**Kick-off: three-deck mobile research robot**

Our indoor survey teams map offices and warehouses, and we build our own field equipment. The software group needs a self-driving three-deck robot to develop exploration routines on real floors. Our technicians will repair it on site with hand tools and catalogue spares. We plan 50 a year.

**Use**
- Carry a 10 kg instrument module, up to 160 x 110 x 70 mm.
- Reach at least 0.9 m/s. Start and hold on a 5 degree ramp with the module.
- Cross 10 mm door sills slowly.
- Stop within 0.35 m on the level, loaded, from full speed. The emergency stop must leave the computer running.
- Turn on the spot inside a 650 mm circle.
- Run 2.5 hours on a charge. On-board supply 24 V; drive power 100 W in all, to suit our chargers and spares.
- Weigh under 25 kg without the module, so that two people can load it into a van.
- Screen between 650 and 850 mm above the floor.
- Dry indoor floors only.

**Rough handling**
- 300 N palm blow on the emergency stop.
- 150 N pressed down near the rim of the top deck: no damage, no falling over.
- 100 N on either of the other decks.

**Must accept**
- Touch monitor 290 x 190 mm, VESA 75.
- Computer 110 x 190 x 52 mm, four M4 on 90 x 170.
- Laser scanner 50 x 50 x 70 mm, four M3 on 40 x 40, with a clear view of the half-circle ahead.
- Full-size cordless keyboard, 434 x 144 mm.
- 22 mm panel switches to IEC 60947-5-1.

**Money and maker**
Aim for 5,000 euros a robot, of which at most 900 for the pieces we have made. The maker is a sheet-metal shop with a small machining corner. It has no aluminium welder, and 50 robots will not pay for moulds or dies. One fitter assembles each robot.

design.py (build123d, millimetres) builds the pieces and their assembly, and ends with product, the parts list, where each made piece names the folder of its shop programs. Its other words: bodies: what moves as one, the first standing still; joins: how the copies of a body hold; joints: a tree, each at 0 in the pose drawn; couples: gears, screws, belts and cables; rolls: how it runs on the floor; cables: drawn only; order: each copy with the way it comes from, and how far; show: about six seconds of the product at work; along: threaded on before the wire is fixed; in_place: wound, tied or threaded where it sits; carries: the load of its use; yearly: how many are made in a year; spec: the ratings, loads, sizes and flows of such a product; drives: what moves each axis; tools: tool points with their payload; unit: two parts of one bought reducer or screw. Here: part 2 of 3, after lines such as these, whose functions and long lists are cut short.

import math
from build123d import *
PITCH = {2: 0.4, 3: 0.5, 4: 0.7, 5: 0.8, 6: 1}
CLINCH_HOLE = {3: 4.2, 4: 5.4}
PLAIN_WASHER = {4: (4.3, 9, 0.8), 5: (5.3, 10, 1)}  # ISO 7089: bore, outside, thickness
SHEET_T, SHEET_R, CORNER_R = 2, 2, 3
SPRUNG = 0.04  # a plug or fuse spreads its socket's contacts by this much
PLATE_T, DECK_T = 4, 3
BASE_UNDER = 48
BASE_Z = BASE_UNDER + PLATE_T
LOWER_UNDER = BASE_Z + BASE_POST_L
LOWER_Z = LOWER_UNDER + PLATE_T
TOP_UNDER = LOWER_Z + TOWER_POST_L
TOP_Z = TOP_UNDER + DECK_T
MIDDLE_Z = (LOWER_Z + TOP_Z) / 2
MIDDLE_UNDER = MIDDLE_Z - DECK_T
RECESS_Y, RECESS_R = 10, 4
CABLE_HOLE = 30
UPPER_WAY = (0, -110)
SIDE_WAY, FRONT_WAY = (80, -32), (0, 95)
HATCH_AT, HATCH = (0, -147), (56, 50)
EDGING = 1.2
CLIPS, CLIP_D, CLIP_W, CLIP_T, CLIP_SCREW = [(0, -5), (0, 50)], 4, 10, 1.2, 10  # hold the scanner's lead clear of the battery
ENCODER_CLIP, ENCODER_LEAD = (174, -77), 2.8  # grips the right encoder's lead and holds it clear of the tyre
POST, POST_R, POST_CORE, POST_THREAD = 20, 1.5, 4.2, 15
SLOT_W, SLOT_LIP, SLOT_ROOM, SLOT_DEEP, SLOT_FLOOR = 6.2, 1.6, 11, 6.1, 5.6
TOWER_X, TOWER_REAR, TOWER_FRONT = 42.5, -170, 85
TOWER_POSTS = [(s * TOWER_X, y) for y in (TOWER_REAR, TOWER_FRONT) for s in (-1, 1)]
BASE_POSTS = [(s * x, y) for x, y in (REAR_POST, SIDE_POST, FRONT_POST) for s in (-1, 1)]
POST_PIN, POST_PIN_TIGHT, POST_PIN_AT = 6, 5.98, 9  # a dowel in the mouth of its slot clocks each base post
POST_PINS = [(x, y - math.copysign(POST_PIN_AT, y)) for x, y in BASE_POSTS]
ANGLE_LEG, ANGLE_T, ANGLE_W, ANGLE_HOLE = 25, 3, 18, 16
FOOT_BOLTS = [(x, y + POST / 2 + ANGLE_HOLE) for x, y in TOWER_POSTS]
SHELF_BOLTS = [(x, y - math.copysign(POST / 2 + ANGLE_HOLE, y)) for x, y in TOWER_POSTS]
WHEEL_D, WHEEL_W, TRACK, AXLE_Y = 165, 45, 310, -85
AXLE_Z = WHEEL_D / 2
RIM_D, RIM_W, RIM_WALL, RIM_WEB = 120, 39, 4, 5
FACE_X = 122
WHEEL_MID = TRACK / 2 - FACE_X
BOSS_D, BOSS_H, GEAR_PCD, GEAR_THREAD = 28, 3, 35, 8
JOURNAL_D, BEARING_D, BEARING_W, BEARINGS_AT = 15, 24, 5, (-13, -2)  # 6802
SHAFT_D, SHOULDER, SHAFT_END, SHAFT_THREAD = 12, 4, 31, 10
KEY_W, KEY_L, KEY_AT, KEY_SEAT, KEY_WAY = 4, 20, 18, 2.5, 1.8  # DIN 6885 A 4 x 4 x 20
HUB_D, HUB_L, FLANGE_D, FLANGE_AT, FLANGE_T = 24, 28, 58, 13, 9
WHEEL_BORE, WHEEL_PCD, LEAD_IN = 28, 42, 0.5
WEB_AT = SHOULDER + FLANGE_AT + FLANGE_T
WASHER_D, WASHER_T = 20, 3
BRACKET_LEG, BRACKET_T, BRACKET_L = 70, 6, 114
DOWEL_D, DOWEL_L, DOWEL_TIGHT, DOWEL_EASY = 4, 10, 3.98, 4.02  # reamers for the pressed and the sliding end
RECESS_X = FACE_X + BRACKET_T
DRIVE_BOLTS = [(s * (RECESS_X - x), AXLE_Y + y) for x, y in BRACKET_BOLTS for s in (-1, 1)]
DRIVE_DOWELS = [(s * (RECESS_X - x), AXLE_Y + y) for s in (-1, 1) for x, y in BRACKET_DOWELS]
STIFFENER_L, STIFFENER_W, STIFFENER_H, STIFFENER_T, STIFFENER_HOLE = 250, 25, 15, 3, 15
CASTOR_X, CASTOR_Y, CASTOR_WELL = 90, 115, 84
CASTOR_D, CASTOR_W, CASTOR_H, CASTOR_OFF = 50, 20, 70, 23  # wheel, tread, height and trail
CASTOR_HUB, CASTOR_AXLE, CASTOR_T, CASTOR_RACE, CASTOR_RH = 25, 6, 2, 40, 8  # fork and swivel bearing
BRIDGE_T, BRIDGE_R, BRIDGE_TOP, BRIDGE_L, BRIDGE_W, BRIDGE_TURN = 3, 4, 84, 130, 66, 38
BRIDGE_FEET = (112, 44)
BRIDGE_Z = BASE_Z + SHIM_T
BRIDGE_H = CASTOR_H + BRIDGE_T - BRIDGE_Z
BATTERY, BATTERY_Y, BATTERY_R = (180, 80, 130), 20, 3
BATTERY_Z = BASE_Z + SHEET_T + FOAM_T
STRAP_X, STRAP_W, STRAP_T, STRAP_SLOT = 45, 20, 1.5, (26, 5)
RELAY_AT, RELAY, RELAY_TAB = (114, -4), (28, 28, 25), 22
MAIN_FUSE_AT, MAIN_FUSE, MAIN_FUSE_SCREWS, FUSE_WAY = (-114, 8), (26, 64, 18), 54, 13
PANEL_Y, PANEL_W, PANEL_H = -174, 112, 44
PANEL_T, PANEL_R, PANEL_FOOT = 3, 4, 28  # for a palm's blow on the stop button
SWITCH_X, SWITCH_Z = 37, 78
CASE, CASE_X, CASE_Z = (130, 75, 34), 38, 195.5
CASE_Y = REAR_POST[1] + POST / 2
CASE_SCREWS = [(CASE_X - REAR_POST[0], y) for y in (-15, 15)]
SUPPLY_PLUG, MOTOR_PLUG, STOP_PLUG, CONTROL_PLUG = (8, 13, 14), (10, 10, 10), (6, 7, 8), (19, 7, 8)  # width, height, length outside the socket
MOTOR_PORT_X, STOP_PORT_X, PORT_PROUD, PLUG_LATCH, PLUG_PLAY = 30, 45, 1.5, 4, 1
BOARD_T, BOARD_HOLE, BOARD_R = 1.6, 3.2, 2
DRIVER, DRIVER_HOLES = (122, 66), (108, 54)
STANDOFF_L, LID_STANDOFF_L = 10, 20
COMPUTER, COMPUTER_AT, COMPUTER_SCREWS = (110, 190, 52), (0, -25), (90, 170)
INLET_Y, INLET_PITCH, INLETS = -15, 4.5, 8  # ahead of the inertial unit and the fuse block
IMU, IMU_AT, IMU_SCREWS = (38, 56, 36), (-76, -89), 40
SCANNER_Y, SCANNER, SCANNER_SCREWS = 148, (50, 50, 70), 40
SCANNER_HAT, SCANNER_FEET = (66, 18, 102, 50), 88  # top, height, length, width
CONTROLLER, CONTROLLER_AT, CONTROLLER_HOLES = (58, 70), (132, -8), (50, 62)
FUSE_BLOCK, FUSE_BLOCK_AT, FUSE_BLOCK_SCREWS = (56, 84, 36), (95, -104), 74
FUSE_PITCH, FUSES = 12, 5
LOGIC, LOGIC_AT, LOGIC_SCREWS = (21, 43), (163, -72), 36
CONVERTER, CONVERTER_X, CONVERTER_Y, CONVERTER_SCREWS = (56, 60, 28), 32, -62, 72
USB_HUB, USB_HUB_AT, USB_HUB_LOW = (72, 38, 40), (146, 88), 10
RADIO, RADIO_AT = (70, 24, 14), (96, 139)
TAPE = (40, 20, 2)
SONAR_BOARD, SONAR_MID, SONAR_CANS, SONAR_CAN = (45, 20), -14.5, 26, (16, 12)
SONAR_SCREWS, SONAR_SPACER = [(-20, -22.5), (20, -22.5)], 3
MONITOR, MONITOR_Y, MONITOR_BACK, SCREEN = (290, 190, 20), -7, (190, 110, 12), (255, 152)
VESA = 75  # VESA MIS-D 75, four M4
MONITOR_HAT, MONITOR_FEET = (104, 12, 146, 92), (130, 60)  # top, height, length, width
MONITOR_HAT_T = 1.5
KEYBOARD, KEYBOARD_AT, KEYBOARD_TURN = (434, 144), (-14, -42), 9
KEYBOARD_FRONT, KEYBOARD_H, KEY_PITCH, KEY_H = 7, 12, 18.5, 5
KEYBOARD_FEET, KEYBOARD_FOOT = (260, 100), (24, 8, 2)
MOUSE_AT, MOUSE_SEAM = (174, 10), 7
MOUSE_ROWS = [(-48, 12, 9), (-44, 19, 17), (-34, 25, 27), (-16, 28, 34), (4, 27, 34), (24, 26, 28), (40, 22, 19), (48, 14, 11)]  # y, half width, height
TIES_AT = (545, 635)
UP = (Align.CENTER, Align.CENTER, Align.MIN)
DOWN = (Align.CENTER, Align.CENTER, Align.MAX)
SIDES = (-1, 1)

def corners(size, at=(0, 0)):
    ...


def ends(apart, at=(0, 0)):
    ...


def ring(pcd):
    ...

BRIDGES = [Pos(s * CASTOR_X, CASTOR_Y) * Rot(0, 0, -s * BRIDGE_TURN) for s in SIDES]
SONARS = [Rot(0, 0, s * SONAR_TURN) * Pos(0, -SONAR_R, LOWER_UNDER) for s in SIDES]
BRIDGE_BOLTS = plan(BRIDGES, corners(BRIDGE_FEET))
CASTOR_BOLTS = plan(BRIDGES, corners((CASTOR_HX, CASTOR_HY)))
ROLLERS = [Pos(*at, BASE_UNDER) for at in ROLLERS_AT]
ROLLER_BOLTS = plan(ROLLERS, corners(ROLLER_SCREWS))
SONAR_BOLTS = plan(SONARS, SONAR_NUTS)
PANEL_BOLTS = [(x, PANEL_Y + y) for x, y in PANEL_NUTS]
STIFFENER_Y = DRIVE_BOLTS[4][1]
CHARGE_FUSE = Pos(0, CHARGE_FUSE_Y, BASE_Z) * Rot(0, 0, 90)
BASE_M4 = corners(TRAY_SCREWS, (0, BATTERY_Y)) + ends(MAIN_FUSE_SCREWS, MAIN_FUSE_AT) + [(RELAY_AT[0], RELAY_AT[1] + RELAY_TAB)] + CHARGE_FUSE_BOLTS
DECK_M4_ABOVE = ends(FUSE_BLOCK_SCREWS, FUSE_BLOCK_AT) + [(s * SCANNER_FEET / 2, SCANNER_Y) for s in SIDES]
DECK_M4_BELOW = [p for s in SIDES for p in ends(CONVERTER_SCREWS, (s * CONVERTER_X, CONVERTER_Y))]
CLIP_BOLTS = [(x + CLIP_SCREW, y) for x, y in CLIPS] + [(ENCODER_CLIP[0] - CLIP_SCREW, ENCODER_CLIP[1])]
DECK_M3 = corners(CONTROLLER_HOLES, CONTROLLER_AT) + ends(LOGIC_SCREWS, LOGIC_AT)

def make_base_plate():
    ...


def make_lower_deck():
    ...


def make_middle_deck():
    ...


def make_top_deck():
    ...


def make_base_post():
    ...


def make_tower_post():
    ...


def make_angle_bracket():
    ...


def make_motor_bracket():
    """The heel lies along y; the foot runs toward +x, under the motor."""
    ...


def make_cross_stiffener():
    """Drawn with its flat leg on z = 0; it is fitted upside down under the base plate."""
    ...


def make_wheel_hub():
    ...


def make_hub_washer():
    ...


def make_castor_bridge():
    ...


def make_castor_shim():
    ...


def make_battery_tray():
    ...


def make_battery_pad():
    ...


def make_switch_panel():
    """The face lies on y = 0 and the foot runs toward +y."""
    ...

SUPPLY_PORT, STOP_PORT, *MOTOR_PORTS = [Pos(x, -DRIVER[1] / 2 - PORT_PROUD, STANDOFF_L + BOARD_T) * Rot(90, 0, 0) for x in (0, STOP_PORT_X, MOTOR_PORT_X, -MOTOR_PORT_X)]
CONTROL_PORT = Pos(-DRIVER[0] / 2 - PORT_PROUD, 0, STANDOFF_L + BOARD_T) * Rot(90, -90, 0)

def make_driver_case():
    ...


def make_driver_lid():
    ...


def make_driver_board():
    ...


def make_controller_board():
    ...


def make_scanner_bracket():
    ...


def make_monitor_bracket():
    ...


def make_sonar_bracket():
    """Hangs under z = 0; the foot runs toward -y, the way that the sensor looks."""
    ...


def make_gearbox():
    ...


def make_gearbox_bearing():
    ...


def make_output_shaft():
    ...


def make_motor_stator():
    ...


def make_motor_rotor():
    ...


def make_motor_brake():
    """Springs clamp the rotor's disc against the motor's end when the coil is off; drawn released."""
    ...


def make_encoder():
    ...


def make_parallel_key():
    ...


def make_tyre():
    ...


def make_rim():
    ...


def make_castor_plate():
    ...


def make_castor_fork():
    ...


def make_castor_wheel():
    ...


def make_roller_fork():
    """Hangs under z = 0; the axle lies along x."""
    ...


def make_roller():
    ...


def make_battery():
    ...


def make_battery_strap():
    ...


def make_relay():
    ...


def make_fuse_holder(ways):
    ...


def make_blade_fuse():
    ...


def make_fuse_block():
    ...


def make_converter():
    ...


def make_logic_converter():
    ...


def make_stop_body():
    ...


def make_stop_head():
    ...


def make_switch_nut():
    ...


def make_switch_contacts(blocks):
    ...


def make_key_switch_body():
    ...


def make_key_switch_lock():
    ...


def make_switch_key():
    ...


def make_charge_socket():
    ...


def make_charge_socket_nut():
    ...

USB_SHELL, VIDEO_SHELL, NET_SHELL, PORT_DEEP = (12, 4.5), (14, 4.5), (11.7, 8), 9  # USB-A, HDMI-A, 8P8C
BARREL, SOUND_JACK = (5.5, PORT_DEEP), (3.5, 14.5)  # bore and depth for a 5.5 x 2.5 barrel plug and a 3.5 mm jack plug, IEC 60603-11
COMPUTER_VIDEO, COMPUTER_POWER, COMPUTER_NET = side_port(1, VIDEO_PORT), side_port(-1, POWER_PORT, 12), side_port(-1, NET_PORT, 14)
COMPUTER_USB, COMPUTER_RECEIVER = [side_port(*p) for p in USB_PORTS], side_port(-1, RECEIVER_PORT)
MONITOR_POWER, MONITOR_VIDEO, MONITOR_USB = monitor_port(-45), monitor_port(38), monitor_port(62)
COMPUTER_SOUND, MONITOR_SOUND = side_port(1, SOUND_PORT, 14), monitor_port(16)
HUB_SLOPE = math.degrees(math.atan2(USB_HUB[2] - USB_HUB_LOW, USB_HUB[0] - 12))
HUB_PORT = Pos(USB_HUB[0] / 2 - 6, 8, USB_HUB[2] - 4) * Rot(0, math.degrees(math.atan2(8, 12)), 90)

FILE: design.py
def make_computer():
    wide, long, high = COMPUTER
    with BuildPart() as case:
        with BuildSketch():
            RectangleRounded(wide, long, 6)
        extrude(amount=high)
        chamfer(case.edges().group_by(Axis.Z)[-1], 1.5)
        with BuildSketch(Plane.XY.offset(high - 7)):
            Rectangle(wide + 2, long + 2)
            RectangleRounded(wide - 1.2, long - 1.2, 5.4, mode=Mode.SUBTRACT)
        extrude(amount=0.8, mode=Mode.SUBTRACT)  # the lid's seam
        with BuildSketch():
            RectangleRounded(wide - 8, long - 8, 2)
            with Locations(*corners(COMPUTER_SCREWS)):
                Circle(8, mode=Mode.SUBTRACT)
        extrude(amount=1.5, mode=Mode.SUBTRACT)  # it stands on its rim and four bosses
        with Locations((0, INLET_Y, 22)), GridLocations(wide, INLET_PITCH, 2, INLETS):
            Box(4, 3, 26, mode=Mode.SUBTRACT)  # air inlets
        with Locations((0, long / 2, 22)), GridLocations(6, 0, 9, 1):
            Box(2.5, 4, 26, mode=Mode.SUBTRACT)  # air outlet
        for ports, shell in (([*COMPUTER_USB, COMPUTER_RECEIVER], USB_SHELL), ([COMPUTER_VIDEO], VIDEO_SHELL), ([COMPUTER_NET], NET_SHELL)):
            with Locations(*ports):
                Box(*shell, PORT_DEEP, align=DOWN, mode=Mode.SUBTRACT)
        for port, (d, deep) in ((COMPUTER_POWER, BARREL), (COMPUTER_SOUND, SOUND_JACK)):
            with Locations(port):
                Hole(d / 2, deep)
        with Locations(*corners(COMPUTER_SCREWS)):
            Hole(4 / 2, 8)
    return case.part


def make_inertial_unit():
    with BuildPart() as unit:
        Box(*IMU, align=UP)
        fillet(unit.edges().filter_by(Axis.Z), 2)
        chamfer(unit.edges().group_by(Axis.Z)[-1], 1)
        with Locations(Pos(0, IMU[1] / 2, 14) * Rot(-90, 0, 0)):
            Cylinder(5, 8, align=UP)  # socket
        with Locations(*ends(IMU_SCREWS)):
            Hole(3 / 2, 8)
    return unit.part


def make_laser_scanner():
    wide, long, high = SCANNER
    with BuildPart() as scanner:
        Box(wide, long, high / 2, align=UP)
        fillet(scanner.edges().filter_by(Axis.Z), 5)
        with BuildSketch(Plane.XZ):
            Polygon((0, high / 2), (23, high / 2), (23, 39), (21, 39), (19, 60), (21, 60), (21, high - 2), (19, high), (0, high), align=None)  # window and cap
        revolve(axis=Axis.Z)
        with GridLocations(SCANNER_SCREWS, SCANNER_SCREWS, 2, 2):
            Hole(3 / 2, 8)
    return scanner.part


def make_sonar():
    """The board's back lies on z = 0."""
    with BuildPart() as sonar:
        with Locations((0, SONAR_MID)):
            Box(*SONAR_BOARD, BOARD_T, align=UP)
        with Locations((0, SONAR_MID, BOARD_T)), GridLocations(SONAR_CANS, 0, 2, 1):
            Cylinder(SONAR_CAN[0] / 2, SONAR_CAN[1], align=UP)
            with Locations((0, 0, SONAR_CAN[1])):
                Hole(SONAR_CAN[0] / 2 - 1.5, 1)
        with Locations((0, SONAR_MID + 1)), GridLocations(16, 0, 3, 1):
            Box(6, 9, 1.8, align=DOWN)  # chips
        with Locations((0, SONAR_SCREWS[0][1] + 0.5)):
            Box(11, 5, 8, align=DOWN)  # four-pole socket
        with Locations(*SONAR_SCREWS):
            Hole(2.2 / 2)
    return sonar.part


def make_usb_hub():
    long, wide, high = USB_HUB
    with BuildPart() as hub:
        with BuildSketch(Plane.XZ) as side:
            Polygon((-long / 2, 0), (long / 2, 0), (long / 2, high - 8), (long / 2 - 12, high), (-long / 2, USB_HUB_LOW), align=None)
            fillet(side.vertices(), 2)
        extrude(amount=wide / 2, both=True)
        with Locations(Pos(-long / 2, 0, USB_HUB_LOW) * Rot(0, -HUB_SLOPE, 0) * Pos(28, 0, 0)), GridLocations(12, 0, 3, 1):
            Box(*USB_SHELL[::-1], PORT_DEEP, align=DOWN, mode=Mode.SUBTRACT)
        with Locations(HUB_PORT):
            Box(*USB_SHELL, PORT_DEEP, align=DOWN, mode=Mode.SUBTRACT)
    return hub.part


def make_radio():
    with BuildPart() as radio:
        Box(*RADIO, align=UP)
        fillet(radio.edges().filter_by(Axis.Z), 6)
        fillet(radio.edges().group_by(Axis.Z)[-1], 3)
    return radio.part


def make_monitor():
    top = MONITOR_BACK[2] + MONITOR[2]
    with BuildPart() as case:
        with BuildSketch(Plane.XY.offset(MONITOR_BACK[2])):
            RectangleRounded(*MONITOR[:2], 3)
        extrude(amount=MONITOR[2])
        chamfer(case.edges().filter_by(Plane.XY), 1)
        with BuildSketch():
            RectangleRounded(*MONITOR_BACK[:2], 8)
        extrude(amount=MONITOR_BACK[2])
        with Locations((0, 0, top)):
            Box(*SCREEN, 3, align=DOWN, mode=Mode.SUBTRACT)
            with Locations((0, -(MONITOR[1] + SCREEN[1]) / 4)):
                Box(14, 5, 1, align=DOWN, mode=Mode.SUBTRACT)  # lamp window
        with Locations((45, MONITOR[1] / 2, top - 2)):
            Box(7, 6, 10)  # power key
        with Locations((-84, 4 - MONITOR[1] / 2, MONITOR_BACK[2])):
            Box(16, 5, 6)  # menu rocker
        with Locations(MONITOR_VIDEO):
            Box(*VIDEO_SHELL, PORT_DEEP, align=DOWN, mode=Mode.SUBTRACT)
        with Locations(MONITOR_USB):
            Box(*USB_SHELL, PORT_DEEP, align=DOWN, mode=Mode.SUBTRACT)
        for port, (d, deep) in ((MONITOR_POWER, BARREL), (MONITOR_SOUND, SOUND_JACK)):
            with Locations(port):
                Hole(d / 2, deep)
        with GridLocations(VESA, VESA, 2, 2):
            Hole(4 / 2, 8)
    return case.part


def make_screen():
    with BuildPart() as screen:
        Box(*SCREEN, 1.5, align=UP)
    return screen.part


def make_monitor_lamp():
    with BuildPart() as lamp:
        Box(14, 5, 1, align=DOWN)
    return lamp.part


# Rows of the 104 keys from the rear, as widths in key pitches; a negative width is a gap.
KEY_ROWS = [[1, -1, 1, 1, 1, 1, -0.5, 1, 1, 1, 1, -0.5, 1, 1, 1, 1, -0.25, 1, 1, 1],
            [*[1] * 13, 2, -0.25, 1, 1, 1, -0.25, 1, 1, 1, 1],
            [1.5, *[1] * 12, 1.5, -0.25, 1, 1, 1, -0.25, 1, 1, 1],
            [1.75, *[1] * 11, 2.25, -3.5, 1, 1, 1],
            [2.25, *[1] * 10, 2.75, -1.25, 1, -1.25, 1, 1, 1],
            [1.25, 1.25, 1.25, 6.25, 1.25, 1.25, 1.25, 1.25, -0.25, 1, 1, 1, -0.25, 2, 1]]


def make_keyboard():
    wide, deep = KEYBOARD
    keys = [(22, 2.5, 1, 2), (22, 4.5, 1, 2)]  # column, row, width, depth
    for row, widths in enumerate(KEY_ROWS):
        keys += [(sum(map(abs, widths[:k])) + w / 2, row, w, 1 if row else 0.75) for k, w in enumerate(widths) if w > 0]
    with BuildPart() as board:
        with BuildSketch(Plane.YZ):
            Polygon((-deep / 2, 0), (deep / 2, 0), (deep / 2, KEYBOARD_H), (20 - deep / 2, KEYBOARD_H), (-deep / 2, KEYBOARD_FRONT), align=None)
        extrude(amount=wide / 2, both=True)
        fillet(board.edges().filter_by(Axis.Z), 8)
        with BuildSketch(Plane.XY.offset(KEYBOARD_H)):
            for column, row, w, d in keys:
                with Locations(((column - 11.25) * KEY_PITCH, deep / 2 - 17 - row * KEY_PITCH)):
                    Rectangle(w * KEY_PITCH - 1.5, d * KEY_PITCH - 1.5)
        extrude(amount=KEY_H, taper=20)
        with BuildSketch(Plane.XY.offset(KEYBOARD_H)), Locations((9.25 * KEY_PITCH, deep / 2 - 15)):
            RectangleRounded(3.5 * KEY_PITCH, 12, 2)
        extrude(amount=-0.6, mode=Mode.SUBTRACT)  # panel over the number keys
        with Locations(*corners(KEYBOARD_FEET)):
            Box(*KEYBOARD_FOOT, align=DOWN)  # rubber feet
    return board.part


def make_mouse():
    with BuildPart() as mouse:
        for y, half, high in MOUSE_ROWS:
            with BuildSketch(Plane.XZ.offset(-y)):
                with BuildLine():
                    arch = Spline((0.9 * half, 0), (half, 0.35 * high), (0.7 * half, 0.85 * high), (0, high),
                                  (-0.7 * half, 0.85 * high), (-half, 0.35 * high), (-0.9 * half, 0))
                    Line(arch @ 1, arch @ 0)
                make_face()
        loft()
        parting = section(mouse.part, Plane.XY.offset(MOUSE_SEAM), mode=Mode.PRIVATE)
        with BuildSketch(Plane.XY.offset(MOUSE_SEAM)):
            Rectangle(70, 110)
            offset(Pos(0, 0, -MOUSE_SEAM) * parting.face(), -1, mode=Mode.SUBTRACT)
        extrude(amount=-0.8, mode=Mode.SUBTRACT)  # seam between shell and base
        with Locations((0, 28, 14)):
            Box(1, 48, 30, align=UP, mode=Mode.SUBTRACT)  # gap between the buttons
        with Locations((0, 4, 22)):
            Box(60, 1, 20, align=UP, mode=Mode.SUBTRACT)
        with Locations((0, 24, 19.5)):
            Cylinder(10, 6, rotation=(0, 90, 0))  # scroll wheel
        with Locations((0, -3, 34)):
            Box(6, 10, 4)  # speed key
    return mouse.part


# ---------------------------------------------------------------- bought: harness parts and fasteners

def make_plug(shell, grip):
    with BuildPart() as plug:
        Box(*grip, align=UP)
        fillet(plug.edges().filter_by(Axis.Z), 2)
        chamfer(plug.edges().group_by(Axis.Z)[-1], 1)
        Box(shell[0], shell[1] + SPRUNG, PORT_DEEP - 0.5, align=DOWN)
    return plug.part


def make_latching_plug(wide, high, long):
    """What stands outside the socket, whose mouth lies on z = 0; the nose inside it is left out"""
    with BuildPart() as plug:
        Box(wide, high, long, align=(Align.CENTER, Align.MIN, Align.MIN))
        chamfer(plug.edges().filter_by(Axis.Z), LEAD_IN)
        with BuildSketch(Plane.YZ):
            Polygon((high, 0), (high + PLUG_LATCH - 1, 0), (high + PLUG_LATCH, long), (high + PLUG_LATCH - 1.5, long), (high + 1.5, 2), (high, 2), align=None)
        extrude(amount=PLUG_LATCH / 2, both=True)
    return plug.part


def make_round_plug(d, deep):
    with BuildPart() as plug:
        Cone(d / 2 + 2, d / 2 + 1, 22, align=UP)
        Cylinder((d + SPRUNG) / 2, deep - 0.5, align=DOWN)
    return plug.part


def make_connector(wide, thick, long):
    """A mated, keyed pair in the run of a lead, along z."""
    with BuildPart() as pair:
        Box(wide, thick, long)
        chamfer(pair.edges().filter_by(Axis.Z).group_by(Axis.X)[-1], thick / 4)
        with BuildSketch():
            Rectangle(wide + 1, thick + 1)
            Rectangle(wide - thick / 2, thick - 1, mode=Mode.SUBTRACT)
        extrude(amount=0.3, both=True, mode=Mode.SUBTRACT)
        Hole(thick / 2 - 1.5)
    return pair.part


def make_grommet(hole, bore, flange, panel):
    with BuildPart() as grommet:
        with Locations((0, 0, 1), (0, 0, -panel - 1)):
            Cylinder(flange / 2, 2)
        fillet(grommet.edges().filter_by(GeomType.CIRCLE), 0.8)
        Cylinder(hole / 2, panel, align=DOWN)
        Hole(bore / 2)
    return grommet.part


def make_hatch_edging():
    with BuildPart() as strip:
        with BuildSketch(Plane.XY.offset(-EDGING)):
            RectangleRounded(*[size + 3 * EDGING for size in HATCH], RECESS_R + 1.5 * EDGING)
            RectangleRounded(*[size - 2 * EDGING for size in HATCH], RECESS_R - EDGING, mode=Mode.SUBTRACT)
        extrude(amount=PLATE_T + 2 * EDGING)
        with BuildSketch():
            Rectangle(*[2 * size for size in HATCH])
            RectangleRounded(*HATCH, RECESS_R, mode=Mode.SUBTRACT)
        extrude(amount=PLATE_T, mode=Mode.SUBTRACT)
    return strip.part


def make_cable_clip(d):
    loop = d / 2 + CLIP_T
    with BuildPart() as clip:
        with BuildSketch(Plane.XZ):
            Rectangle(CLIP_SCREW + CLIP_W / 2, 2 * CLIP_T, align=(Align.MIN, Align.MIN))
            with Locations((0, loop)):
                Circle(loop)
                Circle(d / 2, mode=Mode.SUBTRACT)
        extrude(amount=CLIP_W / 2, both=True)
        fillet(clip.edges().filter_by(Axis.Z).group_by(Axis.X)[-1], 0.4 * CLIP_W)
        with Locations((CLIP_SCREW, 0)):
            Hole(4.4 / 2)
    return clip.part


def make_cable_tie():
    """Round a post and the three leads on its +x face."""
    with BuildPart() as tie:
        with BuildSketch(), Locations((3, 0)):
            RectangleRounded(POST + 8.4, POST + 2.4, POST_R + 1.2)
            RectangleRounded(POST + 6, POST, POST_R, mode=Mode.SUBTRACT)
        extrude(amount=1.8, both=True)
        with Locations((6, POST / 2 + 2.8)):
            Box(6.4, 4.6, 6.2)
    return tie.part


def make_tape_pad():
    with BuildPart() as pad:
        Box(*TAPE, align=UP)
    return pad.part


def make_button_screw(d, length):
    head, high, key = {3: (5.7, 1.65, 2), 4: (7.6, 2.2, 2.5), 5: (9.5, 2.75, 3), 6: (10.5, 3.3, 4)}[d]  # ISO 7380
    with BuildPart() as screw:
        with BuildSketch(Plane.XZ):
            with BuildLine():
                rim, crown = (head / 2, 0.15 * high), (0.62 * key, high)
                Polyline(crown, (0, high), (0, -length), (0.38 * d, -length), (d / 2, 0.12 * d - length), (d / 2, 0), (head / 2, 0), rim)
                RadiusArc(crown, rim, 0.6 * head)
            make_face()
        revolve(axis=Axis.Z)
        with BuildSketch(Plane.XY.offset(high)):
            RegularPolygon(key / 2, 6, major_radius=False)
        extrude(amount=-0.6 * high, mode=Mode.SUBTRACT)
    return screw.part


def make_cap_screw(d, length):
    head, key = {2: (3.8, 1.5), 4: (7, 3), 5: (8.5, 4)}[d]  # ISO 4762
    with BuildPart() as screw:
        Cylinder(head / 2, d, align=UP)
        Cylinder(d / 2, length, align=DOWN)
        rims = screw.edges().filter_by(GeomType.CIRCLE).sort_by(Axis.Z)
        chamfer([rims[0], rims[-1]], d / 10)
        with BuildSketch(Plane.XY.offset(d)):
            RegularPolygon(key / 2, 6, major_radius=False)
        extrude(amount=-0.55 * d, mode=Mode.SUBTRACT)
    return screw.part


def make_lock_nut(d):
    flats, hexagon, high = {5: (8, 4.7, 6.2), 6: (10, 5.2, 7)}[d]  # ISO 7040
    with BuildPart() as nut:
        with BuildSketch():
            RegularPolygon(flats / 2, 6, major_radius=False)
        extrude(amount=hexagon)
        with Locations((0, 0, hexagon)):
            Cone(0.47 * flats, 0.4 * flats, high - hexagon, align=UP)
        Hole(d / 2)
    return nut.part


def make_plain_washer(d):
    bore, outside, thick = PLAIN_WASHER[d]
    with BuildPart() as washer:
        Cylinder(outside / 2, thick, align=UP)
        Hole(bore / 2)
    return washer.part


def make_press_nut(d):
    body, high = {3: (6.3, 1.5), 4: (7.9, 2)}[d]
    with BuildPart() as nut:
        Cylinder(body / 2, high, align=UP)
        Cylinder(CLINCH_HOLE[d] / 2, 0.9, align=DOWN)
        Hole(d / 2)
    return nut.part


def make_hammer_nut():
    with BuildPart() as nut:
        Box(10, 5.8, 3.1, align=DOWN)
        chamfer(nut.edges().filter_by(Axis.Y).group_by(Axis.Z)[0], 1)
        with BuildSketch() as neck:
            Rectangle(5.8, 5.8)
            fillet([v for v in neck.vertices() if v.X * v.Y > 0], 2.6)  # two round corners let it turn a quarter
        extrude(amount=1.3)
        Hole(5 / 2)
    return nut.part


def make_case_standoff():
    with BuildPart() as standoff:
        Cylinder(CLINCH_HOLE[3] / 2, STANDOFF_L, align=UP)
        Hole(3 / 2)
    return standoff.part


def make_hexagon_standoff(length):
    with BuildPart() as standoff:
        with BuildSketch():
            RegularPolygon(5.5 / 2, 6, major_radius=False)
        extrude(amount=length)
        Cylinder(3 / 2, 6, align=DOWN)
        with Locations((0, 0, length)):
            Hole(3 / 2, 6)
    return standoff.part


def make_sonar_spacer():
    with BuildPart() as spacer:
        Cylinder(4 / 2, SONAR_SPACER, align=UP)
        Hole(2.2 / 2)
    return spacer.part


def make_dowel(d):
    with BuildPart() as dowel:
        Cylinder(d / 2, DOWEL_L, align=UP)
        chamfer(dowel.edges().filter_by(GeomType.CIRCLE), d / 10)
    return dowel.part


# ---------------------------------------------------------------- places

FLIP = Rot(180, 0, 0)
DRIVES = [Pos(s * FACE_X, AXLE_Y, AXLE_Z) * Rot(0, s * 90, 0) for s in SIDES]
FORKS = [Pos(s * CASTOR_X, CASTOR_Y, CASTOR_H) * Rot(0, 0, 90) for s in SIDES]
STOP, JACK, KEY = [Location(Plane((x, PANEL_Y, SWITCH_Z), x_dir=(0, 0, 1), z_dir=(0, -1, 0))) for x in (-SWITCH_X, 0, SWITCH_X)]
KEY_ON = KEY * Rot(0, 0, -45)
IN_CASE = Location(Plane((CASE_X, CASE_Y, CASE_Z), x_dir=(-1, 0, 0), z_dir=(0, 1, 0)))
CASE_PILLARS = [IN_CASE * Pos(*p) for p in corners(DRIVER_HOLES)]
LID_AT = STANDOFF_L + BOARD_T + LID_STANDOFF_L
ANGLES = [*[Pos(x, y + POST / 2, LOWER_Z) for x, y in TOWER_POSTS],
          *[Pos(x, y, MIDDLE_UNDER) * Rot(0, 0, 180 * (y > 0)) * Pos(0, POST / 2) * Rot(0, 180, 0) for x, y in TOWER_POSTS]]
ON_POSTS = [angle * Pos(0, 0, ANGLE_HOLE) * Rot(-90, 0, 0) for angle in ANGLES]
AT_COMPUTER = Pos(*COMPUTER_AT, LOWER_Z)
AT_MONITOR = Pos(0, MONITOR_Y, TOP_Z + MONITOR_HAT[1])
MONITOR_FACE = AT_MONITOR * Pos(0, 0, MONITOR_BACK[2] + MONITOR[2])
AT_HUB = Pos(*USB_HUB_AT, LOWER_Z + TAPE[2])
SCANNER_Z = LOWER_Z + SCANNER_HAT[1]

# Connectors in the run of the loose leads, each by its two ends
OUTLET_PLUG = ((61, -176, 288), (60, -176, 316))
OUTLET_COUPLER = ((84, -197, 263), (86, -197, 233))
MONITOR_COUPLER = ((137, -180, 201), (126, -190, 217))
MONITOR_EXTENSION = ((-65, -202, 459), (-65, -202, 475))
ENCODER_COUPLER = ((194, -104, 174), (172, -110, 191))
FEED_COUPLER = ((88, -121, 312), (64, -123, 312))


def above(points, z):
    return [Pos(x, y, z) for x, y in points]


def below(points, z):
    return [Pos(x, y, z) * FLIP for x, y in points]


def between(a, b):
    way = Vector(b) - Vector(a)
    return Location(Plane((Vector(a) + Vector(b)) / 2, x_dir=Vector(0, 1, 0).cross(way), z_dir=way))


if __name__ == "__main__":
    m3x6, m3x8, m3x10, m4x6, m4x8, m4x10, m5x8, m5x16, m6x16, m6x20, m6x25 = [
        make_button_screw(*size) for size in ((3, 6), (3, 8), (3, 10), (4, 6), (4, 8), (4, 10), (5, 8), (5, 16), (6, 16), (6, 20), (6, 25))]
    cap2, cap4, cap5 = make_cap_screw(2, 8), make_cap_screw(4, 12), make_cap_screw(5, 14)
    nut5, nut6, hammer, press3, press4 = make_lock_nut(5), make_lock_nut(6), make_hammer_nut(), make_press_nut(3), make_press_nut(4)
    base_post, tower_post, angle, tyre, fuse, converter = make_base_post(), make_tower_post(), make_angle_bracket(), make_tyre(), make_blade_fuse(), make_converter()
    at_keyboard = Pos(*KEYBOARD_AT, MIDDLE_Z) * Rot(0, 0, KEYBOARD_TURN)
    assembly = Compound(children=[
        Pos(0, 0, BASE_UNDER) * make_base_plate(),  # Base plate-1
        *[at * base_post for at in above(BASE_POSTS, BASE_Z)],  # Base post
        *[at * make_dowel(POST_PIN) for at in above(POST_PINS, BASE_UNDER)],  # Post dowel
        Pos(0, 0, LOWER_UNDER) * make_lower_deck(),  # Lower deck-1
        *[at * tower_post for at in above(TOWER_POSTS, LOWER_Z)],  # Tower post
        Pos(0, 0, MIDDLE_UNDER) * make_middle_deck(),  # Middle deck-1
        Pos(0, 0, TOP_UNDER) * make_top_deck(),  # Top deck-1
        *[at * m5x16 for at in below(BASE_POSTS, BASE_UNDER) + above(BASE_POSTS, LOWER_Z)],  # Base post screw
        *[at * m5x16 for at in below(TOWER_POSTS, LOWER_UNDER) + above(TOWER_POSTS, TOP_Z)],  # Tower post screw
        *[at * angle for at in ANGLES],  # Angle bracket
        *[at * Pos(0, 0, -SLOT_LIP) * hammer for at in ON_POSTS + [IN_CASE * Pos(*p) for p in CASE_SCREWS]],  # Hammer nut
        *[at * Pos(0, 0, ANGLE_T) * m5x8 for at in ON_POSTS],  # Slot screw
        *[at * m5x16 for at in below(FOOT_BOLTS, LOWER_UNDER) + above(SHELF_BOLTS, MIDDLE_Z)],  # Angle bolt
        *[at * Pos(0, ANGLE_HOLE, ANGLE_T) * nut5 for at in ANGLES],  # Angle nut

        *[Pos(s * RECESS_X, AXLE_Y, BASE_Z) * Rot(0, 0, 90 + s * 90) * make_motor_bracket() for s in SIDES],  # Motor bracket
        Pos(0, STIFFENER_Y - STIFFENER_HOLE, BASE_UNDER) * Rot(0, 180, 0) * make_cross_stiffener(),  # Cross stiffener-1
        *[at * make_dowel(DOWEL_D) for at in above(DRIVE_DOWELS, BASE_UNDER)],  # Dowel
        *[at * m6x20 for at in above(DRIVE_BOLTS[:4], BASE_Z + BRACKET_T)],  # Bracket bolt
        *[at * m6x25 for at in above(DRIVE_BOLTS[4:], BASE_Z + BRACKET_T)],  # Stiffener bolt
        *[at * nut6 for at in below(DRIVE_BOLTS[:4], BASE_UNDER) + below(DRIVE_BOLTS[4:], BASE_UNDER - STIFFENER_T)],  # Bracket nut
        *[at * make_gearbox() for at in DRIVES],  # Gearbox
        *[at * Pos(0, 0, z) * make_gearbox_bearing() for at in DRIVES for z in BEARINGS_AT],  # Gearbox bearing
        *[at * make_output_shaft() for at in DRIVES],  # Output shaft
        *[at * make_motor_stator() for at in DRIVES],  # Motor stator
        *[at * make_motor_rotor() for at in DRIVES],  # Motor rotor
        *[at * make_motor_brake() for at in DRIVES],  # Motor brake
        *[at * make_encoder() for at in DRIVES],  # Encoder
        *[at * Pos(*p, BRACKET_T) * cap4 for at in DRIVES for p in ring(GEAR_PCD)],  # Gearbox screw
        *[at * Pos(SHAFT_D / 2 - KEY_SEAT, 0, KEY_AT) * Rot(0, 90, 0) * make_parallel_key() for at in DRIVES],  # Parallel key
        *[at * Pos(0, 0, SHOULDER) * make_wheel_hub() for at in DRIVES],  # Wheel hub
        *[at * Pos(0, 0, SHOULDER + HUB_L) * make_hub_washer() for at in DRIVES],  # Hub washer
        *[at * Pos(0, 0, SHOULDER + HUB_L + WASHER_T) * cap4 for at in DRIVES],  # Hub screw
        *[at * Pos(0, 0, WHEEL_MID) * make_rim() for at in DRIVES],  # Rim
        *[at * Pos(0, 0, WHEEL_MID) * tyre for at in DRIVES],  # Tyre
        *[at * Pos(*p, WEB_AT + RIM_WEB) * cap5 for at in DRIVES for p in ring(WHEEL_PCD)],  # Wheel screw

        *[at * Pos(0, 0, BRIDGE_Z) * make_castor_bridge() for at in BRIDGES],  # Castor bridge
        *[at * Pos(s * BRIDGE_FEET[0] / 2, 0, BASE_Z) * make_castor_shim() for at in BRIDGES for s in SIDES],  # Castor shim
        *[at * Pos(0, 0, CASTOR_H) * make_castor_plate() for at in BRIDGES],  # Castor plate
        *[at * make_castor_fork() for at in FORKS],  # Castor fork
        *[at * make_castor_wheel() for at in FORKS],  # Castor wheel
        *[at * m6x16 for at in above(CASTOR_BOLTS, BRIDGE_Z + BRIDGE_H)],  # Castor bolt
        *[at * nut6 for at in below(CASTOR_BOLTS, CASTOR_H - CASTOR_T)],  # Castor nut
        *[at * m5x16 for at in below(BRIDGE_BOLTS, BASE_UNDER)],  # Bridge bolt
        *[at * nut5 for at in above(BRIDGE_BOLTS, BRIDGE_Z + BRIDGE_T)],  # Bridge nut
        *[at * make_roller_fork() for at in ROLLERS],  # Roller fork
        *[at * make_roller() for at in ROLLERS],  # Roller
        *[at * m4x6 for at in below(ROLLER_BOLTS, BASE_UNDER - SHEET_T)],  # Roller screw

        Pos(0, BATTERY_Y, BASE_Z) * make_battery_tray(),  # Battery tray-1
        Pos(0, BATTERY_Y, BASE_Z + SHEET_T) * make_battery_pad(),  # Battery pad-1
        Pos(0, BATTERY_Y, BATTERY_Z) * make_battery(),  # Battery-1
        *[Pos(s * STRAP_X, BATTERY_Y, BASE_UNDER) * make_battery_strap() for s in SIDES],  # Battery strap
        Pos(*RELAY_AT, BASE_Z) * make_relay(),  # Relay-1
        Pos(*MAIN_FUSE_AT, BASE_Z) * make_fuse_holder(2),  # Main fuse holder-1
        Pos(*MAIN_FUSE_AT, BASE_Z) * Pos(-FUSE_WAY / 2, 0, MAIN_FUSE[2]) * fuse,  # Main fuse-1
        Pos(*MAIN_FUSE_AT, BASE_Z) * Pos(FUSE_WAY / 2, 0, MAIN_FUSE[2]) * fuse,  # Key fuse-1
        CHARGE_FUSE * make_fuse_holder(1),  # Charge fuse holder-1
        CHARGE_FUSE * Pos(0, 0, MAIN_FUSE[2]) * fuse,  # Charge fuse-1
        *[at * m4x6 for at in above(BASE_M4, BASE_Z + SHEET_T)],  # Base screw
        Pos(0, PANEL_Y, BASE_Z) * make_switch_panel(),  # Switch panel-1

        *[at * press4 for at in above(PANEL_BOLTS, BASE_Z + PANEL_T)],  # Panel press nut
        *[at * m4x10 for at in below(PANEL_BOLTS, BASE_UNDER)],  # Panel screw
        STOP * make_stop_body(),  # Stop body-1
        STOP * make_stop_head(),  # Stop head-1
        STOP * make_switch_nut(),  # Stop nut-1
        STOP * make_switch_contacts(2),  # Stop contacts-1
        KEY * make_key_switch_body(),  # Key switch body-1
        KEY_ON * make_key_switch_lock(),  # Key switch lock-1
        KEY_ON * make_switch_key(),  # Switch key-1
        KEY * make_switch_nut(),  # Key switch nut-1
        KEY * make_switch_contacts(1),  # Key switch contacts-1
        JACK * make_charge_socket(),  # Charge socket-1
        JACK * make_charge_socket_nut(),  # Charge socket nut-1

        IN_CASE * make_driver_case(),  # Driver case-1
        *[IN_CASE * Pos(*p, SHEET_T) * make_plain_washer(5) for p in CASE_SCREWS],  # Case washer
        *[IN_CASE * Pos(*p, SHEET_T + PLAIN_WASHER[5][2]) * m5x8 for p in CASE_SCREWS],  # Case screw
        *[at * make_case_standoff() for at in CASE_PILLARS],  # Case standoff
        IN_CASE * Pos(0, 0, STANDOFF_L) * make_driver_board(),  # Driver board-1
        *[at * Pos(0, 0, STANDOFF_L + BOARD_T) * make_hexagon_standoff(LID_STANDOFF_L) for at in CASE_PILLARS],  # Lid standoff
        IN_CASE * Pos(0, 0, LID_AT) * make_driver_lid(),  # Driver lid-1
        *[at * Pos(0, 0, LID_AT + SHEET_T) * m3x6 for at in CASE_PILLARS],  # Lid screw
        IN_CASE * SUPPLY_PORT * make_latching_plug(*SUPPLY_PLUG),  # Supply plug-1
        *[IN_CASE * at * make_latching_plug(*MOTOR_PLUG) for at in MOTOR_PORTS],  # Motor plug
        IN_CASE * STOP_PORT * make_latching_plug(*STOP_PLUG),  # Stop plug-1
        IN_CASE * CONTROL_PORT * make_latching_plug(*CONTROL_PLUG),  # Control plug-1

        AT_COMPUTER * make_computer(),  # Computer-1
        *[at * m4x10 for at in below(corners(COMPUTER_SCREWS, COMPUTER_AT), LOWER_UNDER)],  # Computer screw
        Pos(*IMU_AT, LOWER_Z) * make_inertial_unit(),  # Inertial unit-1
        *[at * m3x10 for at in below(ends(IMU_SCREWS, IMU_AT), LOWER_UNDER)],  # Inertial unit screw
        Pos(0, SCANNER_Y, LOWER_Z) * make_scanner_bracket(),  # Scanner bracket-1
        Pos(0, SCANNER_Y, SCANNER_Z) * make_laser_scanner(),  # Laser scanner-1
        *[at * m3x8 for at in below(corners((SCANNER_SCREWS, SCANNER_SCREWS), (0, SCANNER_Y)), SCANNER_Z - SHEET_T)],  # Scanner screw
        Pos(*FUSE_BLOCK_AT, LOWER_Z) * make_fuse_block(),  # Fuse block-1
        *[Pos(*FUSE_BLOCK_AT, LOWER_Z + FUSE_BLOCK[2]) * at * fuse for at in GridLocations(0, FUSE_PITCH, 1, FUSES)],  # Branch fuse
        *[at * m4x6 for at in above(DECK_M4_ABOVE, LOWER_Z + SHEET_T)],  # Deck screw
        Pos(-CONVERTER_X, CONVERTER_Y, LOWER_UNDER) * FLIP * converter,  # Converter 12 V-1
        Pos(CONVERTER_X, CONVERTER_Y, LOWER_UNDER) * FLIP * converter,  # Converter 19 V-1
        *[at * m4x6 for at in below(DECK_M4_BELOW, LOWER_UNDER - SHEET_T)],  # Converter screw
        *[at * make_hexagon_standoff(STANDOFF_L) for at in above(DECK_M3, LOWER_Z)],  # Board standoff
        Pos(*CONTROLLER_AT, LOWER_Z + STANDOFF_L) * make_controller_board(),  # Controller board-1
        Pos(*LOGIC_AT, LOWER_Z + STANDOFF_L) * make_logic_converter(),  # Converter 5 V-1
        *[at * m3x6 for at in above(DECK_M3, LOWER_Z + STANDOFF_L + BOARD_T)],  # Board screw
        *[at * make_sonar_bracket() for at in SONARS],  # Sonar bracket
        *[at * press3 for at in below(SONAR_BOLTS, LOWER_UNDER - SHEET_T)],  # Sonar press nut
        *[at * m3x8 for at in above(SONAR_BOLTS, LOWER_Z)],  # Sonar bracket screw
        *[at * Rot(90, 0, 0) * Pos(*p, SHEET_T) * make_sonar_spacer() for at in SONARS for p in SONAR_SCREWS],  # Sonar spacer
        *[at * Rot(90, 0, 0) * Pos(0, 0, SHEET_T + SONAR_SPACER) * make_sonar() for at in SONARS],  # Sonar
        *[at * Rot(90, 0, 0) * Pos(*p, SHEET_T + SONAR_SPACER + BOARD_T) * cap2 for at in SONARS for p in SONAR_SCREWS],  # Sonar screw
        AT_HUB * make_usb_hub(),  # USB hub-1
        Pos(*RADIO_AT, LOWER_Z + TAPE[2]) * make_radio(),  # Radio-1

        Pos(0, MONITOR_Y, TOP_Z) * make_monitor_bracket(),  # Monitor bracket-1
        *[at * press4 for at in above(corners(MONITOR_FEET, (0, MONITOR_Y)), TOP_Z + MONITOR_HAT_T)],  # Monitor press nut
        *[at * m4x8 for at in below(corners(MONITOR_FEET, (0, MONITOR_Y)), TOP_UNDER)],  # Monitor bracket screw
        *[AT_MONITOR * at * m4x8 for at in below(corners((VESA, VESA)), -MONITOR_HAT_T)],  # VESA screw
        AT_MONITOR * make_monitor(),  # Monitor-1
        MONITOR_FACE * Pos(0, 0, -3) * make_screen(),  # Screen-1
        MONITOR_FACE * Pos(0, -(MONITOR[1] + SCREEN[1]) / 4) * make_monitor_lamp(),  # Monitor lamp-1
        at_keyboard * Pos(0, 0, KEYBOARD_FOOT[2]) * make_keyboard(),  # Keyboard-1
        Pos(*MOUSE_AT, TOP_Z) * make_mouse(),  # Mouse-1
        *[at * make_tape_pad() for at in above([USB_HUB_AT, RADIO_AT], LOWER_Z)],  # Tape pad

        *[at * make_grommet(CABLE_HOLE, 25, 35, PLATE_T) for at in above([SIDE_WAY, FRONT_WAY], LOWER_Z)],  # Lower grommet
        *[Pos(*UPPER_WAY, z) * make_grommet(CABLE_HOLE, 25, 35, DECK_T) for z in (MIDDLE_Z, TOP_Z)],  # Upper grommet
        Pos(*HATCH_AT, LOWER_UNDER) * make_hatch_edging(),  # Hatch edging-1
        *[at * make_cable_clip(CLIP_D) for at in below(CLIPS, LOWER_UNDER)],  # Cable clip
        Pos(*ENCODER_CLIP, LOWER_UNDER) * Rot(0, 180, 0) * make_cable_clip(ENCODER_LEAD),  # Encoder clip-1
        *[at * make_plain_washer(4) for at in below(CLIP_BOLTS, LOWER_UNDER - 2 * CLIP_T)],  # Clip washer
        *[at * m4x8 for at in below(CLIP_BOLTS, LOWER_UNDER - 2 * CLIP_T - PLAIN_WASHER[4][2])],  # Clip screw
        *[Pos(TOWER_X, TOWER_REAR, z) * make_cable_tie() for z in TIES_AT],  # Cable tie
        *[at * make_plug(USB_SHELL, (16, 8, 26)) for at in [AT_COMPUTER * port for port in COMPUTER_USB] + [AT_MONITOR * MONITOR_USB]],  # USB plug
        *[at * make_plug(VIDEO_SHELL, (20, 10, 26)) for at in (AT_COMPUTER * COMPUTER_VIDEO, AT_MONITOR * MONITOR_VIDEO)],  # Video plug
        *[at * make_round_plug(*BARREL) for at in (AT_COMPUTER * COMPUTER_POWER, AT_MONITOR * MONITOR_POWER)],  # Power plug
        *[at * make_round_plug(*SOUND_JACK) for at in (AT_COMPUTER * COMPUTER_SOUND, AT_MONITOR * MONITOR_SOUND)],  # Sound plug
        AT_COMPUTER * COMPUTER_NET * make_plug(NET_SHELL, (14, 11, 22)),  # Network plug-1
        AT_COMPUTER * COMPUTER_RECEIVER * make_plug(USB_SHELL, (16, 8, 18)),  # Receiver-1
        AT_HUB * HUB_PORT * make_plug(USB_SHELL, (18, 16, 32)),  # Serial adapter-1
        between(*OUTLET_PLUG) * make_connector(13, 8, 28),  # Outlet plug-1
        between(*OUTLET_COUPLER) * make_connector(20, 10, 30),  # Outlet coupler-1
        between(*MONITOR_COUPLER) * make_connector(10, 8, 22),  # Monitor coupler-1
        between(*MONITOR_EXTENSION) * make_connector(12, 8, 16),  # Extension coupler-1
        between(*ENCODER_COUPLER) * make_connector(12, 8, 28),  # Encoder coupler-1
        between(*FEED_COUPLER) * make_connector(12, 8, 24),  # Feed coupler-1
    ])


# ---------------------------------------------------------------- harness

def headings(points):
    """The way that a lead runs at each point: along the arc through that point and its neighbours."""
    steps = [Vector(b) - Vector(a) for a, b in zip(points, points[1:])]
    inner = [(a.normalized() * b.length + b.normalized() * a.length).normalized() for a, b in zip(steps, steps[1:])]
    return [steps[0].normalized(), *inner, steps[-1].normalized()]


def lead(d, colour, *points):
    return {"d": d, "finish": colour + " plastic", "through": [["frame", list(p), list(way)] for p, way in zip(points, headings(points))]}


def twin(d, colours, *points):
    """Plus and minus side by side along one way."""
    side, sides = Vector(1, 0.1, 0.1), []
    for way in headings(points):
        side = (side - way * side.dot(way)).normalized()
        sides.append(side * (d / 2))
    return [lead(d, colour, *[Vector(p) + shift * s for p, shift in zip(points, sides)]) for colour, s in zip(colours, SIDES)]


RED, BLACK, YELLOW, ORANGE, WHITE, GREY = "#a82424", "#141414", "#d2ac1c", "#d9822b", "#e6e6e6", "#8c8c8c"
# Rails, their sources and loads:
#   24 V battery, 30 A: to the main fuse holder; charged at the panel's socket through a 5 A fuse.
#   24 V motors, 12 A peak: 15 A main fuse, relay, driver board, 2.5 mm2 on a keyed 23 A plug.
#       Each H-bridge is held to 6 A and has a 7 A fuse; 4 x 0.75 mm2 go to each motor and its brake.
#   24 V switched, 10 A: 10 A key fuse, key switch, fuse block. Fuse 1 payload outlet, 2 stop circuit, 3 to 5 the converters.
#   Stop circuit, 0.6 A: fuse 2 feeds the stop button's two closed contacts, and either of them stops both drives.
#       The first feeds the relay's coil, which the driver board switches to minus once its capacitor is charged and its latch is set.
#       The second feeds that board's gates and latch and both brakes, 0.2 A each. Letting the button go starts nothing.
#       Each brake coil has a freewheel diode on that board; the relay's coil has its own.
#   19 V, 5 A: computer, which feeds the inertial unit by USB.   12 V, 5 A: monitor and scanner.
#   5 V, 3 A: hub and controller board, which feeds and reads both encoders (5 V, JST XH plugs) and both sonars (3.3 V, JST PH plugs).
# The loose loops on the right are dressed to pass 45 degrees or more from the sonar's axis
CABLES = [
    # battery plus to the main fuse holder
    lead(3.4, RED, (-77, -26, 163), (-77, -34, 163), (-95, -51, 150), (-114, -25, 115), (-114, -7, 86), (-114, -7, 75)),
    # main fuse to relay contact 30
    lead(3.4, RED, (-120.5, 23, 75), (-120.5, 23, 86), (-112, 5, 107), (-101, -22, 102), (-80, -36, 98), (0, -29, 100), (76, -36, 100), (100, -29, 106), (112, -8, 124),
         (114, 4, 104), (114, 4, 91)),
    # relay contact 87 to the driver's plus
    lead(3.4, RED, (114, -12, 91), (114, -12, 100), (106, -45, 128), (58, -105, 124), (42, -131, 119), (38, -145, 140), (38, -145, 147), (38, -145, 161)),
    # battery minus to the driver's minus
    lead(3.4, BLACK, (-67, -26, 161), (-67, -36, 161), (-40, -75, 148), (14, -108, 130), (32, -136, 116), (38, -151, 139), (38, -151, 147), (38, -151, 161)),
    # driver to the left motor and brake, four cores
    lead(6, BLACK, (8, -149.4, 155), (8, -149.4, 143), (-12, -141, 121), (-57, -119, 124), (-76, -112, 104), (-55, -110, 82.5), (-37, -110, 82.5)),
    # driver to the right motor and brake, four cores
    lead(6, GREY, (68, -149.4, 155), (68, -149.4, 141), (80, -159, 100), (82, -149, 73), (79, -124, 70), (53, -110, 82.5), (37, -110, 82.5)),
    # charge socket's pin to the charge fuse
    lead(2, RED, (-1.5, -156, 78), (-1.5, -146, 78), (-1, -123, 103), (6, -85, 121), (21, -56, 112), (16, -44, 84), (15, -43, 75)),
    # charge fuse to the battery
    lead(2, RED, (-15, -43, 75), (-16, -43, 84), (-20, -46, 110), (-18, -45, 150), (-17, -34, 163), (-17, -26, 163)),
    # charge socket's sleeve to the battery
    lead(2, BLACK, (1.5, -156, 78), (1.5, -146, 78), (3, -120, 102), (4, -85, 136), (-2, -54, 157), (-13, -34, 163), (-13, -26, 163)),
    # key fuse to the key switch
    lead(3, RED, (-107.5, 23, 75), (-107.5, 23, 90), (-103, 0, 128), (-86, -50, 125), (-40, -90, 120), (8, -118, 118), (23, -135, 94), (23, -135, 83)),
    # key switch to the fuse block's feed
    lead(3, YELLOW, (51, -135, 83), (51, -135, 94), (58, -112, 140), (68, -60, 172), (73, -35, 226), (73, -35, 247), (64, -48, 282), (58, -75, 305),
         (46, -109, 310), *FEED_COUPLER[::-1], (101, -134, 305), (94, -142, 292), (74, -128, 271), (74, -128, 261)),
    # battery minus to the negative bus
    lead(3, BLACK, (-67, -26, 165), (-67, -35, 165), (-40, -52, 175), (52, -56, 192), (78, -40, 226), (78, -40, 247), (77, -50, 276), (75, -68, 284),
         (74, -80, 269), (74, -80, 261)),
    # fuse 2 to the stop button's upper contact, and on to its lower one
    lead(2, RED, (116, -116, 261), (116, -116, 270), (118, -140, 282), (119, -168, 250), (117, -165, 205), (112, -134, 150), (60, -118, 110), (0, -124, 108),
         (-54, -131, 104), (-65, -133, 88), (-56, -133, 83)),
    lead(2, RED, (-56, -136, 83), (-60, -136, 83), (-66, -136, 78), (-60, -136, 73), (-56, -136, 73)),
    # lower contact to relay coil 86
    lead(2, ORANGE, (-18, -135, 73), (-13, -135, 73), (-8, -124, 88), (-6, -110, 104), (22, -92, 112), (80, -48, 118), (102, -18, 122), (106, -4, 101), (106, -4, 91)),
    # upper contact to the driver's stop plug
    lead(2, YELLOW, (-18, -135, 83), (-14, -135, 83), (-8, -140, 98), (-4, -152, 120), (-7, -149.4, 144), (-7, -149.4, 153)),
    # relay coil 85 to the driver's stop plug
    lead(2, BLACK, (122, -4, 91), (122, -4, 105), (108, -42, 138), (40, -104, 140), (-8, -132, 138), (-12, -150, 137), (-7, -152.4, 147), (-7, -152.4, 153)),
    # fuse 1 to the payload outlet
    *twin(3, (RED, RED), (116, -128, 261), (116, -128, 268), (130, -138, 286), (148, -162, 278), (152, -186, 254), (140, -198, 232), (110, -207, 216),
          *OUTLET_COUPLER[::-1], (72, -186, 276), *OUTLET_PLUG),
    # fuse 3 to the 5 V converter
    *twin(1.8, (RED, BLACK), (116, -104, 261), (116, -104, 269), (138, -92, 284), (160, -83, 281), (169.5, -81, 268), (169.5, -81, 260.6)),
    # fuse 4 to the 12 V converter
    *twin(2, (RED, BLACK), (116, -92, 261), (116, -92, 270), (102, -66, 288), (84, -38, 272), (80, -32, 247), (80, -32, 226), (62, -14, 214), (10, -8, 217),
         (-15, -20, 222), (-15, -28, 222)),
    # fuse 5 to the 19 V converter
    *twin(2, (RED, BLACK), (116, -80, 261), (116, -80, 268), (106, -60, 279), (92, -40, 268), (88, -34, 247), (88, -34, 228), (83, -14, 213), (60, -8, 220),
         (49, -20, 222), (49, -28, 222)),
    # 19 V to the computer
    lead(4, BLACK, (49, -96, 222), (49, -104, 222), (34, -124, 225), (16, -128, 240), (-10, -133, 248), (-42, -129, 245), (-66, -133, 244), (-114, -116, 244),
         (-147, -56, 244), (-138, 4, 246), (-95, 37, 253), (-77, 37, 253)),
    # 12 V to the monitor
    *twin(2, (RED, RED), (-17, -96, 222), (-17, -104, 222), (0, -116, 206), (70, -118, 190), (120, -140, 180), (138, -166, 186), *MONITOR_COUPLER,
         (112, -200, 220), (100, -198, 196), (76, -200, 179), (36, -210, 175), (4, -216, 194), (-18, -216, 249), (-30, -208, 290), (-48, -196, 322),
         (-60, -202, 355), (-66, -208, 412), *MONITOR_EXTENSION, (-61, -183, 490), (-50, -152, 489), (17, -156, 501), (56, -152, 520), (67, -172, 561),
         (55, -189, 592), (30, -182, 615), (12, -166, 638), (0, -130, 665), (-6, -110, 690), (-6, -110, 702), (-24, -110, 715), (-45, -92, 717),
         (-45, -84, 717)),
    # 12 V to the scanner
    *twin(1.8, (RED, BLACK), (-13, -96, 222), (-13, -103, 222), (-11, -108, 224), (-4, -109, 229), (0, -103, 232), (0, -92, 232), (0, -34, 232),
         (0, -10, 233.8), (0, 0, 233.8), (0, 45, 233.8), (0, 55, 233.8), (0, 70, 231), (0, 87, 225), (0, 95, 232), (0, 95, 246), (8, 115, 272), (8, 123, 272)),
    # 5 V to the controller
    *twin(1.6, (ORANGE, ORANGE), (169.5, -63, 260.6), (169.5, -63, 267), (190, -72, 272), (226, -76, 250), (222, -70, 206), (208, -52, 212), (212, -40, 256),
         (180, -38, 284), (152, -38, 280), (143, -38, 268), (143, -38, 259)),
    # 5 V to the hub
    lead(2.4, BLACK, (169.5, -61, 260.6), (169.5, -61, 268), (186, -60, 279), (204, -68, 240), (204, -72, 186), (228, -40, 182), (234, 10, 210), (217, 70, 244),
         (192, 88, 264), (182, 88, 264)),
    # controller to the driver, twelve cores
    lead(4, WHITE, (156, -19, 259), (156, -19, 269), (182, -24, 284), (204, -56, 280), (186, -100, 282), (152, -128, 296), (121, -145, 308),
         (87, -152, 328), (71, -180, 326), (72, -192, 292), (76, -208, 274), (94, -208, 266), (114, -186, 250), (124, -166, 220), (120, -151, 197), (108.5, -151, 195.5)),
    # controller to the right encoder, four cores
    lead(ENCODER_LEAD, YELLOW, (156, 6, 259), (156, 6, 268), (174, -8, 280), (200, -20, 262), (222, -30, 238), (230, -52, 206), (218, -86, 172), *ENCODER_COUPLER,
         (167, -108, 204), (173, -97, 228), *[(*p, LOWER_UNDER - CLIP_T - ENCODER_LEAD / 2) for p in ends(CLIP_W, ENCODER_CLIP)],
         (168, -55, 230), (120, -54, 196), (50, -42, 130), (10, -38, 96), (5.5, -52, 82.5), (5.5, -60, 82.5)),
    # controller to the left encoder, four cores
    lead(ENCODER_LEAD, YELLOW, (108, -22.5, 259), (108, -22.5, 266), (96, -26, 279), (82, -29, 268), (86, -27, 247), (86, -27, 226), (71, -36, 179), (20, -34, 130),
         (-4, -38, 96), (-5.5, -52, 82.5), (-5.5, -60, 82.5)),
    # controller to the left sonar, four cores
    lead(3, BLACK, (108, -8, 259), (108, -8, 267), (94, -15, 282), (78, -24, 265), (74, -28, 247), (74, -28, 226), (50, -46, 198), (-60, -70, 198),
         (-118, -92, 215), (-133, -104, 215)),
    # controller to the right sonar, four cores
    lead(3, BLACK, (108, 6.5, 259), (108, 6.5, 268), (98, -4, 286), (86, -18, 272), (80, -24, 247), (80, -24, 226), (89, -42, 205), (103, -72, 210),
         (120, -94, 215), (133, -104, 215)),
    # serial adapter to the controller
    lead(3, WHITE, (193.8, 96, 305.6), (198, 96, 312), (214, 70, 317), (215, 8, 300), (192, -26, 290), (152, -58, 284), (130, -52, 282), (125, -38, 268),
         (125, -38, 259)),
    # hub to the computer
    lead(4, BLACK, (150, 69, 254), (150, 60, 254), (132, 34, 268), (94, 21, 275), (81, 21, 275)),
    # wireless adapter to the hub
    lead(3, WHITE, (131, 139, 250), (138, 139, 250), (156, 132, 262), (164, 115, 268), (164, 107, 268)),
    # inertial unit to the computer
    lead(3, BLACK, (-76, -53, 255), (-76, -46, 255), (-97, -27, 253), (-103, -17, 263), (-89, -10, 275), (-81, -10, 275)),
    # scanner to the computer, Ethernet
    lead(4, BLACK, (-25, 160, 272), (-34, 160, 272), (-72, 167, 252), (-117, 153, 245), (-139, 102, 245), (-118, 64, 251), (-88, 55, 255), (-77, 55, 255)),
    # video to the monitor
    lead(3.8, BLACK, (38, -88, 717), (38, -94, 717), (22, -113, 719), (3, -113, 700), (3, -114, 690), (22, -134, 668), (51, -152, 662), (55.5, -174, 640),
         (55.5, -175, 628), (63, -180, 586), (55.5, -176, 551), (55.5, -177, 539), (48, -190, 512), (17, -192, 493), (-37, -197, 484), (-54, -204, 467),
         (-48, -200, 447), (-16, -192, 445), (33, -190, 442), (72, -176, 447), (92, -120, 440), (118, -30, 380), (122, 36, 304), (94, 47, 275), (81, 47, 275)),
    # monitor's touch panel to the computer
    lead(3.5, BLACK, (62, -88, 717), (62, -94, 717), (47, -112, 710), (19, -108, 712), (6, -104, 700), (6, -104, 690), (30, -125, 672), (55, -150, 664),
         (55.5, -165, 641), (55.5, -165, 628), (61, -166, 590), (55.5, -166, 551), (55.5, -166, 539), (72, -178, 512), (96, -184, 478), (120, -150, 408),
         (141, -134, 349), (146, -118, 300), (136, -60, 296), (116, -12, 292), (91, -3, 275), (81, -3, 275)),
    # sound to the monitor
    lead(2.4, BLACK, (16, -84, 717), (16, -89, 717), (6, -101, 713), (-2, -103, 700), (-2, -104, 689), (20, -121, 660), (52, -148, 650), (61, -165, 648), (55.5, -169.5, 639),
         (55.5, -170, 628), (60, -172, 588), (55.5, -171, 551), (55.5, -171, 539), (80, -188, 518), (107, -185, 490), (126, -156, 440), (128, -100, 380),
         (132, 20, 322), (112, 57, 272), (88, 59, 255), (77, 59, 255)),
]


# ---------------------------------------------------------------- product

def copies(name, first, last=None):
    """copies("Nut", 4) is Nut-1 to Nut-4; copies("Nut", 5, 8) is Nut-5 to Nut-8."""
    return [f"{name}-{k}" for k in (range(first, last + 1) if last else range(1, first + 1))]


def tapped(d, points, top, bottom):
    return [{"male": False, "d": d, "pitch": PITCH[d], "from": [x, y, top], "to": [x, y, bottom]} for x, y in points]


def neck(male, d, pitch, top, bottom):
    return [{"male": male, "d": d, "pitch": pitch, "from": [0, 0, top], "to": [0, 0, bottom]}]


def made(folder, material, finish):
    return {"folder": folder, "material": material, "finish": finish}


def unit(name, material, finish, grams, **more):
    return {"bought": name, "material": material, "finish": finish, "grams": grams, **more}


def put(names, way, travel=40):
    return {"put": [names] if isinstance(names, str) else names, "from": list(way), "travel": travel}


SHEET, PROFILE, BAR = "aluminium 5052-H32", "aluminium 6063-T6", "aluminium 6061-T6"
ANODISED, PLASTIC = "black anodised", "black plastic"
GEARMOTOR = ("planetary gear motor 42 mm, 24 V, 50 W, 25:1, 120 rpm, 3 N m, encoder, 12 mm keyed shaft on two ball bearings, "
             "thermal cut-out, spring-applied brake 0.1 N m")
